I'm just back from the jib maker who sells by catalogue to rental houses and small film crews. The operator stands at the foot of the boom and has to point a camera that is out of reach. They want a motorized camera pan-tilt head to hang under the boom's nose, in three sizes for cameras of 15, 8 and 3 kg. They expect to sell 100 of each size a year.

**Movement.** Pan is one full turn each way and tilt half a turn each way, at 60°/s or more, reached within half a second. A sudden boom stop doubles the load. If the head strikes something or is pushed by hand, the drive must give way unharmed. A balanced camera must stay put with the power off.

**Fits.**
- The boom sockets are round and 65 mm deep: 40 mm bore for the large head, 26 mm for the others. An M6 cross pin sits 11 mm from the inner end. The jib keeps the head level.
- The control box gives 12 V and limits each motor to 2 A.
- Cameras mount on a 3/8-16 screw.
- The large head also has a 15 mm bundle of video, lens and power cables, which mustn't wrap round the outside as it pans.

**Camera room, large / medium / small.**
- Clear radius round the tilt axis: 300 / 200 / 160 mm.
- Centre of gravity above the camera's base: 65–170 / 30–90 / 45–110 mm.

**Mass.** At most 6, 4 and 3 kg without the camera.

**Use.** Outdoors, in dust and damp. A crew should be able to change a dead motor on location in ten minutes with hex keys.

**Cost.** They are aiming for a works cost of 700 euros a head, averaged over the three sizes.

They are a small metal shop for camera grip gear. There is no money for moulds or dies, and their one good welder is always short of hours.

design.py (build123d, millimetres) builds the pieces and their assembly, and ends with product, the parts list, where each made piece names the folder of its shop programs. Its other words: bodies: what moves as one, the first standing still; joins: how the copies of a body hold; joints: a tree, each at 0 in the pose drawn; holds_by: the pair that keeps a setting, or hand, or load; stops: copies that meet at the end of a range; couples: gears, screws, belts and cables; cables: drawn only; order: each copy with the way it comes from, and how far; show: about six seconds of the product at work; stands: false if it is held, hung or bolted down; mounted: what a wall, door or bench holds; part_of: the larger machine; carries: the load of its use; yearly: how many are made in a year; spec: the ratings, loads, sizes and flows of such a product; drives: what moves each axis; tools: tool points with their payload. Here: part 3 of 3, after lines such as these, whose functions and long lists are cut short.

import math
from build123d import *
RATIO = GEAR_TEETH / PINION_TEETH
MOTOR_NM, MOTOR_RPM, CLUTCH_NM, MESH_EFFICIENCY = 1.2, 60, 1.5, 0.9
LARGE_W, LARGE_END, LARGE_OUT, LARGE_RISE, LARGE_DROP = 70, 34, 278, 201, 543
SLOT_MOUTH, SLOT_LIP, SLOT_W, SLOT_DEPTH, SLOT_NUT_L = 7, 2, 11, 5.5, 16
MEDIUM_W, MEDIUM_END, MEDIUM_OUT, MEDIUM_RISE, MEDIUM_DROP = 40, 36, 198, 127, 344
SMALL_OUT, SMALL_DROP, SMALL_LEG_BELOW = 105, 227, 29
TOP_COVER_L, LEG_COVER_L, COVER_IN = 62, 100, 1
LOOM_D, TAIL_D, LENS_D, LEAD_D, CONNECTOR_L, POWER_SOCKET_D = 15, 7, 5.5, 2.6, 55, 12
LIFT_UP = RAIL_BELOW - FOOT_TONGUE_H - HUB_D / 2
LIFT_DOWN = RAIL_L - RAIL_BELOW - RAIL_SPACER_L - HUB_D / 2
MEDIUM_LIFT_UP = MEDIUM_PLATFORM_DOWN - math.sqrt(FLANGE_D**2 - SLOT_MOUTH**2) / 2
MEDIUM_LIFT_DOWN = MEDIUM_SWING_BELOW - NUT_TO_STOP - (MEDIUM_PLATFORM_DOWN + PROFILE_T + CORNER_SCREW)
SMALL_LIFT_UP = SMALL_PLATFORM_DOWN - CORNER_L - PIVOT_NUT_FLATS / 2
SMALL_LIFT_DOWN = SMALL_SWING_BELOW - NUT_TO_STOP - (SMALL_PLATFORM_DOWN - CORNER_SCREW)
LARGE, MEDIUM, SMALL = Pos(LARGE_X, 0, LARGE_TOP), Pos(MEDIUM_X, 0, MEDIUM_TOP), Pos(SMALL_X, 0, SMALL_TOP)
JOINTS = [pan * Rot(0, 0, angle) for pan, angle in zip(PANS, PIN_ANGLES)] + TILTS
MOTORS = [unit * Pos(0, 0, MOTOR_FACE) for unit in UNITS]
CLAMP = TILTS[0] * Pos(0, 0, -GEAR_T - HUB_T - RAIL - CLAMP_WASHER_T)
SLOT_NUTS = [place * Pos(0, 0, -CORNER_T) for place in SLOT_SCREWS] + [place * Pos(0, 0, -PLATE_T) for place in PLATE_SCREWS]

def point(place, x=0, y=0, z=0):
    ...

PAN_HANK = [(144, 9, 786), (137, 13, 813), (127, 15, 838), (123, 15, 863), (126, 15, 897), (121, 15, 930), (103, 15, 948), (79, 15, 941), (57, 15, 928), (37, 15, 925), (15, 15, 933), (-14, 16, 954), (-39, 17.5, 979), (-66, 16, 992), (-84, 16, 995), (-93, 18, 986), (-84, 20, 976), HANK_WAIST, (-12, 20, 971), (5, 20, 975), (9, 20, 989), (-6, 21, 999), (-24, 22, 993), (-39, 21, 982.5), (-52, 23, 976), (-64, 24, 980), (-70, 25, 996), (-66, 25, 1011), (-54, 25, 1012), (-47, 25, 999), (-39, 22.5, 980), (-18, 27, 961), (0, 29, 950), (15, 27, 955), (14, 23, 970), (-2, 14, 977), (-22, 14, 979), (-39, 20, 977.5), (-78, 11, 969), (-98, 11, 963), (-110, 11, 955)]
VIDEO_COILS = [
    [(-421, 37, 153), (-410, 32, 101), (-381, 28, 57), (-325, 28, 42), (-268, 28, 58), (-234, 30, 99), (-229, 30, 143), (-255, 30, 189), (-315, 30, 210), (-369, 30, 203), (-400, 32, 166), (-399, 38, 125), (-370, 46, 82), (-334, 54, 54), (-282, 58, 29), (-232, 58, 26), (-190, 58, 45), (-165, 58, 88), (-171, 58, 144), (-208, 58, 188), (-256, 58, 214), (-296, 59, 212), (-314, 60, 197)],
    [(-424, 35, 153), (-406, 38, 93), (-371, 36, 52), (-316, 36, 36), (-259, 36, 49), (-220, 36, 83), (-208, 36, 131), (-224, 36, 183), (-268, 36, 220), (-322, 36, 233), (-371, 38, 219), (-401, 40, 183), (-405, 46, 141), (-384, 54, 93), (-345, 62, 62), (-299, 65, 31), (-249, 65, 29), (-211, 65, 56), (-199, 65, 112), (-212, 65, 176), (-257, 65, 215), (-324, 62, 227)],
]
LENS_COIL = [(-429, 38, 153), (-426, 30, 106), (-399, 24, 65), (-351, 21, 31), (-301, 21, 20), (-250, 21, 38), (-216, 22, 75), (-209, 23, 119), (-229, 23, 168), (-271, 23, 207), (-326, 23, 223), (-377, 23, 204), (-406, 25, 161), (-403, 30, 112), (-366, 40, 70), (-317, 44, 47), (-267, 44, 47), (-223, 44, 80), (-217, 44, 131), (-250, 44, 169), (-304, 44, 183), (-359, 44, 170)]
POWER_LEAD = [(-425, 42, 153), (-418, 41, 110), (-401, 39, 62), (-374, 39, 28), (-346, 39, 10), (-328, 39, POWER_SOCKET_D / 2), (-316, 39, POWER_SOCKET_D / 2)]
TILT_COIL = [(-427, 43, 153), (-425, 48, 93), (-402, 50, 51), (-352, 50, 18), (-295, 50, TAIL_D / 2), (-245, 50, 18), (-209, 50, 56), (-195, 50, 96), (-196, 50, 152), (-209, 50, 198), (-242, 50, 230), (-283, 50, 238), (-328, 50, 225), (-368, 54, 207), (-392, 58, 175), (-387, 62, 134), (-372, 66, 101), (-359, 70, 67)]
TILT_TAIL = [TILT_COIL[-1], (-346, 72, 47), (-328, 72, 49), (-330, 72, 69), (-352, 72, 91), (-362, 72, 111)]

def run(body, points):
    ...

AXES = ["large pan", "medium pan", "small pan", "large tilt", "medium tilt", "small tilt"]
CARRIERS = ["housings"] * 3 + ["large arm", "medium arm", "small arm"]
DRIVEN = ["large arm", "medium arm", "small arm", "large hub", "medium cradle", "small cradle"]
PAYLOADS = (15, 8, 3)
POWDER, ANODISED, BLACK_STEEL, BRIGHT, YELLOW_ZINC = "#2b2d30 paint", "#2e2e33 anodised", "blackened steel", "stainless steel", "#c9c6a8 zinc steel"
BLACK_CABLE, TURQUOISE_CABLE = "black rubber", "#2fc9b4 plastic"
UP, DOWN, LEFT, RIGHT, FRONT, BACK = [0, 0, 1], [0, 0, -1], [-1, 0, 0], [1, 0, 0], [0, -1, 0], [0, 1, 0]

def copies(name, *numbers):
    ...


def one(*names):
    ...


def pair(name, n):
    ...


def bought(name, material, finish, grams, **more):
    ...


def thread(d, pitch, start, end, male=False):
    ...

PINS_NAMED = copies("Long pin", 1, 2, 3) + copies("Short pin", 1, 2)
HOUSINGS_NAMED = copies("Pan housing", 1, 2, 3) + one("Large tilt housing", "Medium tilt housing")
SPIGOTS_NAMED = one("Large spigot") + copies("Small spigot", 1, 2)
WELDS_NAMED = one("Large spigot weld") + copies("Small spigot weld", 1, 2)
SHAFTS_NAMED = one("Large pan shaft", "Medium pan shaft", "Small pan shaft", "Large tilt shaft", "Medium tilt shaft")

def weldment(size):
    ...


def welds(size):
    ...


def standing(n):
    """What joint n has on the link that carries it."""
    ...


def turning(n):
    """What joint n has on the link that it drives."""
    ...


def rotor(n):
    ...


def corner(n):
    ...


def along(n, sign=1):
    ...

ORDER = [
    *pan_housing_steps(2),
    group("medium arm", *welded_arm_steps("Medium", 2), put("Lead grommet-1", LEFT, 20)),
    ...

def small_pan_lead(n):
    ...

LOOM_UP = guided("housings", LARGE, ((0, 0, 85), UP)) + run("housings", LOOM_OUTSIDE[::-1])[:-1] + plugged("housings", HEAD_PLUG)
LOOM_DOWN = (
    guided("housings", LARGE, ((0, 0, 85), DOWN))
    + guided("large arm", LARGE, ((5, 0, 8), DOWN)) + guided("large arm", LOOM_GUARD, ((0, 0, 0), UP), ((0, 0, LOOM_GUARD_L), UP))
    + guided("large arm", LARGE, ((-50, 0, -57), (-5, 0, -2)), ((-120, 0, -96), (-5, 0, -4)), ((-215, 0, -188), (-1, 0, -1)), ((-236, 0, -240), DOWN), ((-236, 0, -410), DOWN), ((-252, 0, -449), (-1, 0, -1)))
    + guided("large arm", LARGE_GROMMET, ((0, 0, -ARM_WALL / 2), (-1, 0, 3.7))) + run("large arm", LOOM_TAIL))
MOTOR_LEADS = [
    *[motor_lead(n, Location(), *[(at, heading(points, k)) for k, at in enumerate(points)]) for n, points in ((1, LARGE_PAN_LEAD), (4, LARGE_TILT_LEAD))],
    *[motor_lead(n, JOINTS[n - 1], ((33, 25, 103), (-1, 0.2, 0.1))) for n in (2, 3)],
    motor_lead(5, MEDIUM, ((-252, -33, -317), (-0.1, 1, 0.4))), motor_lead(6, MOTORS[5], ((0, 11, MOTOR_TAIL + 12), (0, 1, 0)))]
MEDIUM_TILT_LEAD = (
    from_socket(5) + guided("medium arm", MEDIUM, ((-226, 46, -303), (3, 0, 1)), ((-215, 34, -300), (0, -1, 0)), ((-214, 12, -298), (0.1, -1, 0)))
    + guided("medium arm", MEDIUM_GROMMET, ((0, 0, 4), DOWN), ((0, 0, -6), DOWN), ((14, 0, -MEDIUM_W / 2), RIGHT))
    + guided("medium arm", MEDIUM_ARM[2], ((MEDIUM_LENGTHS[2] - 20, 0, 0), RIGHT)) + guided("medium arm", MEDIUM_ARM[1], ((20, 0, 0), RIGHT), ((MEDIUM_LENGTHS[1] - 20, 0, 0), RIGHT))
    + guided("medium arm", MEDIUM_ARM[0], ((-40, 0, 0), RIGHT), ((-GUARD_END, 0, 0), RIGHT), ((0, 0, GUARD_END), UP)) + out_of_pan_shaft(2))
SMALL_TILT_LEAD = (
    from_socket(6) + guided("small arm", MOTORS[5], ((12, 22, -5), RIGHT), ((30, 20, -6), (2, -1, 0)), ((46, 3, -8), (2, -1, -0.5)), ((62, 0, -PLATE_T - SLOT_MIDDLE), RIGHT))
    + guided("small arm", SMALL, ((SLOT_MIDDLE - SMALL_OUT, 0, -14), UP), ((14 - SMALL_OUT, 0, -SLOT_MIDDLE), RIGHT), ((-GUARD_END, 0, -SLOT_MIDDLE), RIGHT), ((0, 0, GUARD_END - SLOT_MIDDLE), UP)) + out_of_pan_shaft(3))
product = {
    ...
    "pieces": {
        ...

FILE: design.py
        "Disc spring": bought("disc spring DIN 2093 B 18", "spring steel", BLACK_STEEL, 1, flexible=True),
        "Clutch shim": bought("shim ring DIN 988 9x15x1", "steel", "steel", 0.9),
        "Retaining ring": bought("retaining ring DIN 471 35x1.5", "spring steel", YELLOW_ZINC, 4, flexible=True),
        "Corner bracket": bought("die-cast corner bracket 28x28x28 with locating tabs, for slotted profile", "aluminium A380", POWDER, 24),
        "Slot nut": bought("T-slot nut M6, 16 long", "steel", "zinc steel", 5, threads=[thread(6, 1, (0, 0, -0.3), (0, 0, 0.2 - SLOT_DEPTH))]),
        **{name: {"bought": size, "finish": BLACK_STEEL} for name, size in {
            "Pin screw": "ISO4762 M5x45", "Pinch screw": "ISO4762 M5x20", "Platform screw": "ISO4762 M5x30", "Collar screw": "ISO4762 M5x16",
            "Slot screw": "ISO4762 M6x10", "Corner screw": "ISO4762 M6x14", "Plate screw": "ISO4762 M6x16",
            "Motor screw": "ISO7380 M3x30", "Short motor screw": "ISO7380 M3x12", "Clip screw": "ISO7380 M4x8", "Arbor screw": "ISO4026 M4x5"}.items()},
        **{name: {"bought": size, "finish": BRIGHT} for name, size in {
            "Gear screw": "ISO4762 M5x14", "Rail screw": "ISO4762 M5x40", "Stop screw": "ISO7380 M5x12", "Collar dowel": "ISO2338 4x12",
            "Stud": "ROD M8x170", "Stud nut": "DIN1587 M8", "Pivot nut": "DIN1587 M10"}.items()},
        **{name: bought(f"cover strip for a 7 mm slot, {length} long", "TPE", "black plastic", grams) for name, length, grams in (("Top slot cover", TOP_COVER_L, 0.7), ("Leg slot cover", LEG_COVER_L, 1.1))},
        "Loom grommet": bought("cable grommet 20 mm for a 24 mm hole", "rubber", BLACK_CABLE, 4),
        "Lead grommet": bought("slit cable grommet 9 mm for a 12 mm hole", "rubber", BLACK_CABLE, 1),
        "Loom ring": bought("rubber ring 14x5", "rubber", BLACK_CABLE, 1.5),  # stretched over the loom, which it grips
        "Cable tie": bought("cable tie 4 mm", "PA6", "black plastic", 0.5, flexible=True),
        "Hank tie": bought("cable tie 2.5 mm", "PA6", "black plastic", 0.3, flexible=True),
        "Power socket": bought("mini-XLR line socket, keyed and latching, 4 contacts of 5 A", "PA6-GF30", "black plastic", 8),
        "Loom guard": bought("silicone cable sleeve 15x17.5x28", "silicone", BLACK_CABLE, 2),
        "Lead guard": bought("silicone cable sleeve 2.6x3.4x12", "silicone", BLACK_CABLE, 0.1),
        "Plug clip": bought("P-clip 12 mm", "PA6", "black plastic", 1),
        "Head plug": bought("keyed circular plug, 28 mm shell, 16 contacts of 5 A", "zinc", "chrome", 70),
        "Video plug": bought("BNC plug 75 ohm", "brass", "nickel", 14),
        "Round plug": bought("keyed circular plug, 12 mm shell, 4 contacts of 5 A", "zinc", "nickel", 14),
        "Motor connector": bought("M8 line socket and plug, keyed and screw-locking, 3 contacts of 3 A", "PVC", "black plastic", 8),
    },
    "bodies": {
        "housings": HOUSINGS_NAMED[:3] + SPIGOTS_NAMED + WELDS_NAMED + standing(1) + standing(2) + standing(3) + pair("Plug clip", 1) + pair("Clip screw", 1),
        "large arm": weldment("Large") + turning(1) + standing(4) + one("Loom grommet", "Loom ring", "Round plug") + pair("Video plug", 1) + copies("Cable tie", 4, 5) + one("Power socket", "Loom guard"),
        "large hub": turning(4) + one("Swing hub", "Stud bush", "Stud", "Stud nut", "Clamp washer", "Knob"),
        "large cradle": one("Front rail", "Rear rail", "Rail spacer", "Platform bracket", "Large platform") + copies("Rail screw", 1, 2, 3) + pair("Platform screw", 1),
        "medium arm": weldment("Medium") + turning(2) + standing(5) + one("Lead grommet", "Lead guard"),
        "medium cradle": turning(5) + one("Medium swing arm", "Stop screw"),
        "medium deck": one("Medium platform") + corner(1),
        "small arm": one("Small arm top", "Small arm leg", "Top slot cover", "Leg slot cover") + turning(3) + standing(6) + corner(3) + ["Lead guard-2"],
        "small cradle": turning(6) + one("Small swing arm") + ["Stop screw-2"],
        "small deck": one("Small platform") + corner(2),
        **{f"{axis} rotor": rotor(k + 1) for k, axis in enumerate(AXES)},
    },
    # Medium threadlocker holds the gear, pin, motor, arbor, clutch, collar, corner, rail, platform and stop screws, the slot screws
    # in the platforms, the pivot nuts, and the stud in its washer and nut.
    # The pin screws are tightened to 3 N m with a torque driver, as welding softens the housings' walls.
    "joins": [
        *welds("Large"), *welds("Medium"),  # TIG; the seams of mitres, cap and sleeve are ground flush, and the beads at the tilt housings aren't drawn
        *[[spigot_copy, housing_copy, "weld"] for spigot_copy, housing_copy in zip(SPIGOTS_NAMED, HOUSINGS_NAMED)],
        *[[bead, base, "weld"] for bead, *bases in zip(WELDS_NAMED, SPIGOTS_NAMED, HOUSINGS_NAMED) for base in bases],
        *[[outer, HOUSINGS_NAMED[k], "press"] for k in range(5) for outer in pair("Bearing outer", k + 1)],
        *[[f"Collar-{k + 1}", shaft, "clamp"] for k, shaft in enumerate(SHAFTS_NAMED)],
        *[[f"Collar dowel-{n}", f"Collar-{n}", "press"] for n in (1, 2, 3)],
        *[[f"Retaining ring-{k + 1}", shaft, "snap"] for k, shaft in enumerate(SHAFTS_NAMED[:3] + SHAFTS_NAMED[4:])],  # opened with pliers and let into the groove
        *[[f"Motor bracket-{k + 1}", pin, "clamp"] for k, pin in enumerate(PINS_NAMED)],
        ["Swing hub-1", "Large tilt shaft-1", "glue"], ["Stud bush-1", "Large tilt shaft-1", "glue"],  # retaining compound
        *[[f"Plug clip-{k}", f"Round plug-{k + 1}", "clamp"] for k in (1, 2)],
        ["Medium tilt shaft-1", "Medium swing arm-1", "press"], ["Pivot bearing outer-1", "Small arm leg-1", "press"],
        ["Loom grommet-1", "Large arm leg-1", "snap"], ["Lead grommet-1", "Medium arm leg-1", "snap"],
        ["Top slot cover-1", "Small arm top-1", "snap"], ["Leg slot cover-1", "Small arm leg-1", "snap"],
    ],
    "joints": [
        # No stop or controller ends these ranges: the operator does, before the cables are wound up
        *[{"name": axis, "type": "hinge", "on": CARRIERS[k], "moves": DRIVEN[k], "at": point(JOINTS[k]), "axis": along(k + 1), "range": [-360, 360] if k < 3 else [-180, 180]} for k, axis in enumerate(AXES)],
        *[{"name": f"{axis} motor", "type": "hinge", "on": CARRIERS[k], "moves": f"{axis} rotor", "at": point(MOTORS[k]), "axis": along(k + 1)} for k, axis in enumerate(AXES)],
        # The heights are set by hand to balance the camera, with the knob or the screw in the corner bracket's upright leg slackened.
        {"name": "large height", "type": "slide", "on": "large hub", "moves": "large cradle", "at": point(CLAMP), "axis": UP, "range": [-LIFT_DOWN, LIFT_UP], "holds_by": ["Clamp washer-1", "Front rail-1"]},
        {"name": "medium height", "type": "slide", "on": "medium cradle", "moves": "medium deck", "at": point(SLOT_NUTS[1]), "axis": UP, "range": [-MEDIUM_LIFT_DOWN, MEDIUM_LIFT_UP], "holds_by": ["Corner bracket-1", "Medium swing arm-1"]},
        {"name": "small height", "type": "slide", "on": "small cradle", "moves": "small deck", "at": point(SLOT_NUTS[3]), "axis": UP, "range": [-SMALL_LIFT_DOWN, SMALL_LIFT_UP], "holds_by": ["Corner bracket-2", "Small swing arm-1"]},
    ],
    "stops": [
        {"joint": "large height", "at": -LIFT_DOWN, "between": ["Rail spacer-1", "Swing hub-1"]},
        {"joint": "large height", "at": LIFT_UP, "between": ["Platform bracket-1", "Swing hub-1"]},
        {"joint": "medium height", "at": -MEDIUM_LIFT_DOWN, "between": ["Slot nut-2", "Stop screw-1"]},
        {"joint": "medium height", "at": MEDIUM_LIFT_UP, "between": ["Medium platform-1", "Medium tilt shaft-1"]},
        {"joint": "small height", "at": -SMALL_LIFT_DOWN, "between": ["Slot nut-4", "Stop screw-2"]},
        {"joint": "small height", "at": SMALL_LIFT_UP, "between": ["Corner bracket-2", "Pivot nut-1"]},
    ],
    "couples": [{"follows": f"{axis} motor", "drive": axis, "ratio": -RATIO, "between": [f"Pinion-{k + 1}", f"Gear-{k + 1}"]} for k, axis in enumerate(AXES)],
    # The peak is where the clutch slips. The camera's balance and the gearhead's friction hold the pose; with the stick centred
    # or the switch off, the control box shorts the motor, which then brakes.
    "drives": [
        {"joint": axis, "by": [f"Gearmotor-{k + 1}", f"Motor shaft-{k + 1}"], "rated": round(MOTOR_NM * RATIO * MESH_EFFICIENCY, 1), "peak": round(CLUTCH_NM * RATIO * MESH_EFFICIENCY, 1), "speed": round(6 * MOTOR_RPM / RATIO), "brake": False}
        for k, axis in enumerate(AXES)],
    # A camera is balanced to bring its centre of mass onto the tilt axis, near the pan axis: by the platform's height, and fore and aft
    # in the platform's cross slot. The screw comes with the camera's plate.
    "tools": [
        {"on": f"{size} platform-1", "at": point(head, z=-drop), "payload_kg": kg}
        for size, head, drop, kg in zip(("Large", "Medium", "Small"), (LARGE, MEDIUM, SMALL), (LARGE_DROP, MEDIUM_DROP, SMALL_DROP), PAYLOADS)],
    # Supply: each jib's control box, 12 V behind a 6 A breaker, with one H-bridge for each axis, limited to 2 A, a switch that cuts both,
    # and a 3 A fuse for the camera. It is a product of its own, so each head's cables end at its plug; the heads have no brake, encoder or sensor.
    # Large head, Head plug-1 and the loom: contacts 1-2 the pan motor by Motor connector-1, 3-4 the tilt motor by Motor connector-4,
    # 5-6 the camera's 2 A by Power socket-1, 7-10 lens control by Round plug-1, 11-14 core and screen of the two 75 ohm video lines.
    # The plugs for motor, camera supply, lens and video are of four kinds, so none fits another's socket.
    # Medium and small head, Round plug-2 and -3: contacts 1-2 the pan motor by Motor connector-2 or -3, 3-4 the tilt motor by -5 or -6
    # Every motor lead has two fine-stranded cores of 0.35 mm2, for 1.2 A rated and 2 A peak. Pan twists the cables on the shaft's axis;
    # nothing grips them there, so the loom's twist spreads over the 1.3 m from the boom's strap to the leg's grommet.
    "cables": [
        *[{"d": LOOM_D, "finish": BLACK_CABLE, "through": half} for half in (LOOM_UP, LOOM_DOWN)],
        {"d": LEAD_D, "finish": BLACK_CABLE, "through": run("housings", PAN_HANK)},
        *[{"d": 5, "finish": TURQUOISE_CABLE, "through": run("large arm", points)} for points in VIDEO_COILS],
        {"d": LENS_D, "finish": BLACK_CABLE, "through": run("large arm", LENS_COIL)},
        {"d": 4, "finish": BLACK_CABLE, "through": run("large arm", POWER_LEAD)},
        {"d": TAIL_D, "finish": BLACK_CABLE, "through": run("large arm", TILT_COIL)},
        {"d": LEAD_D, "finish": BLACK_CABLE, "through": run("large arm", TILT_TAIL)},
        *[{"d": LEAD_D, "finish": BLACK_CABLE, "through": lead} for lead in (*MOTOR_LEADS, small_pan_lead(2), MEDIUM_TILT_LEAD, small_pan_lead(3), SMALL_TILT_LEAD)],
    ],
    "order": ORDER,
    "show": [
        {"move": dict(zip(AXES, angles)), "seconds": 1.5}
        for angles in ((50, -45, 60, -90, 45, -45), (-50, 45, -40, 0, 0, 40), (-20, 20, 30, 90, -50, 70), (0, 0, 0, 0, 0, 0))],
    "carries": [{"on": [f"{size} platform-1"], "newtons": 10 * kg} for size, kg in zip(("Large", "Medium", "Small"), PAYLOADS)],
    "stands": False,  # each head hangs by its spigot from a jib of its own
    "mounted": one("Large spigot"),
    "part_of": "camera jib",
    "spec": {"grams": 9900, "volts": 12},  # an estimate: 4.8, 3.0 and 2.1 kg
}
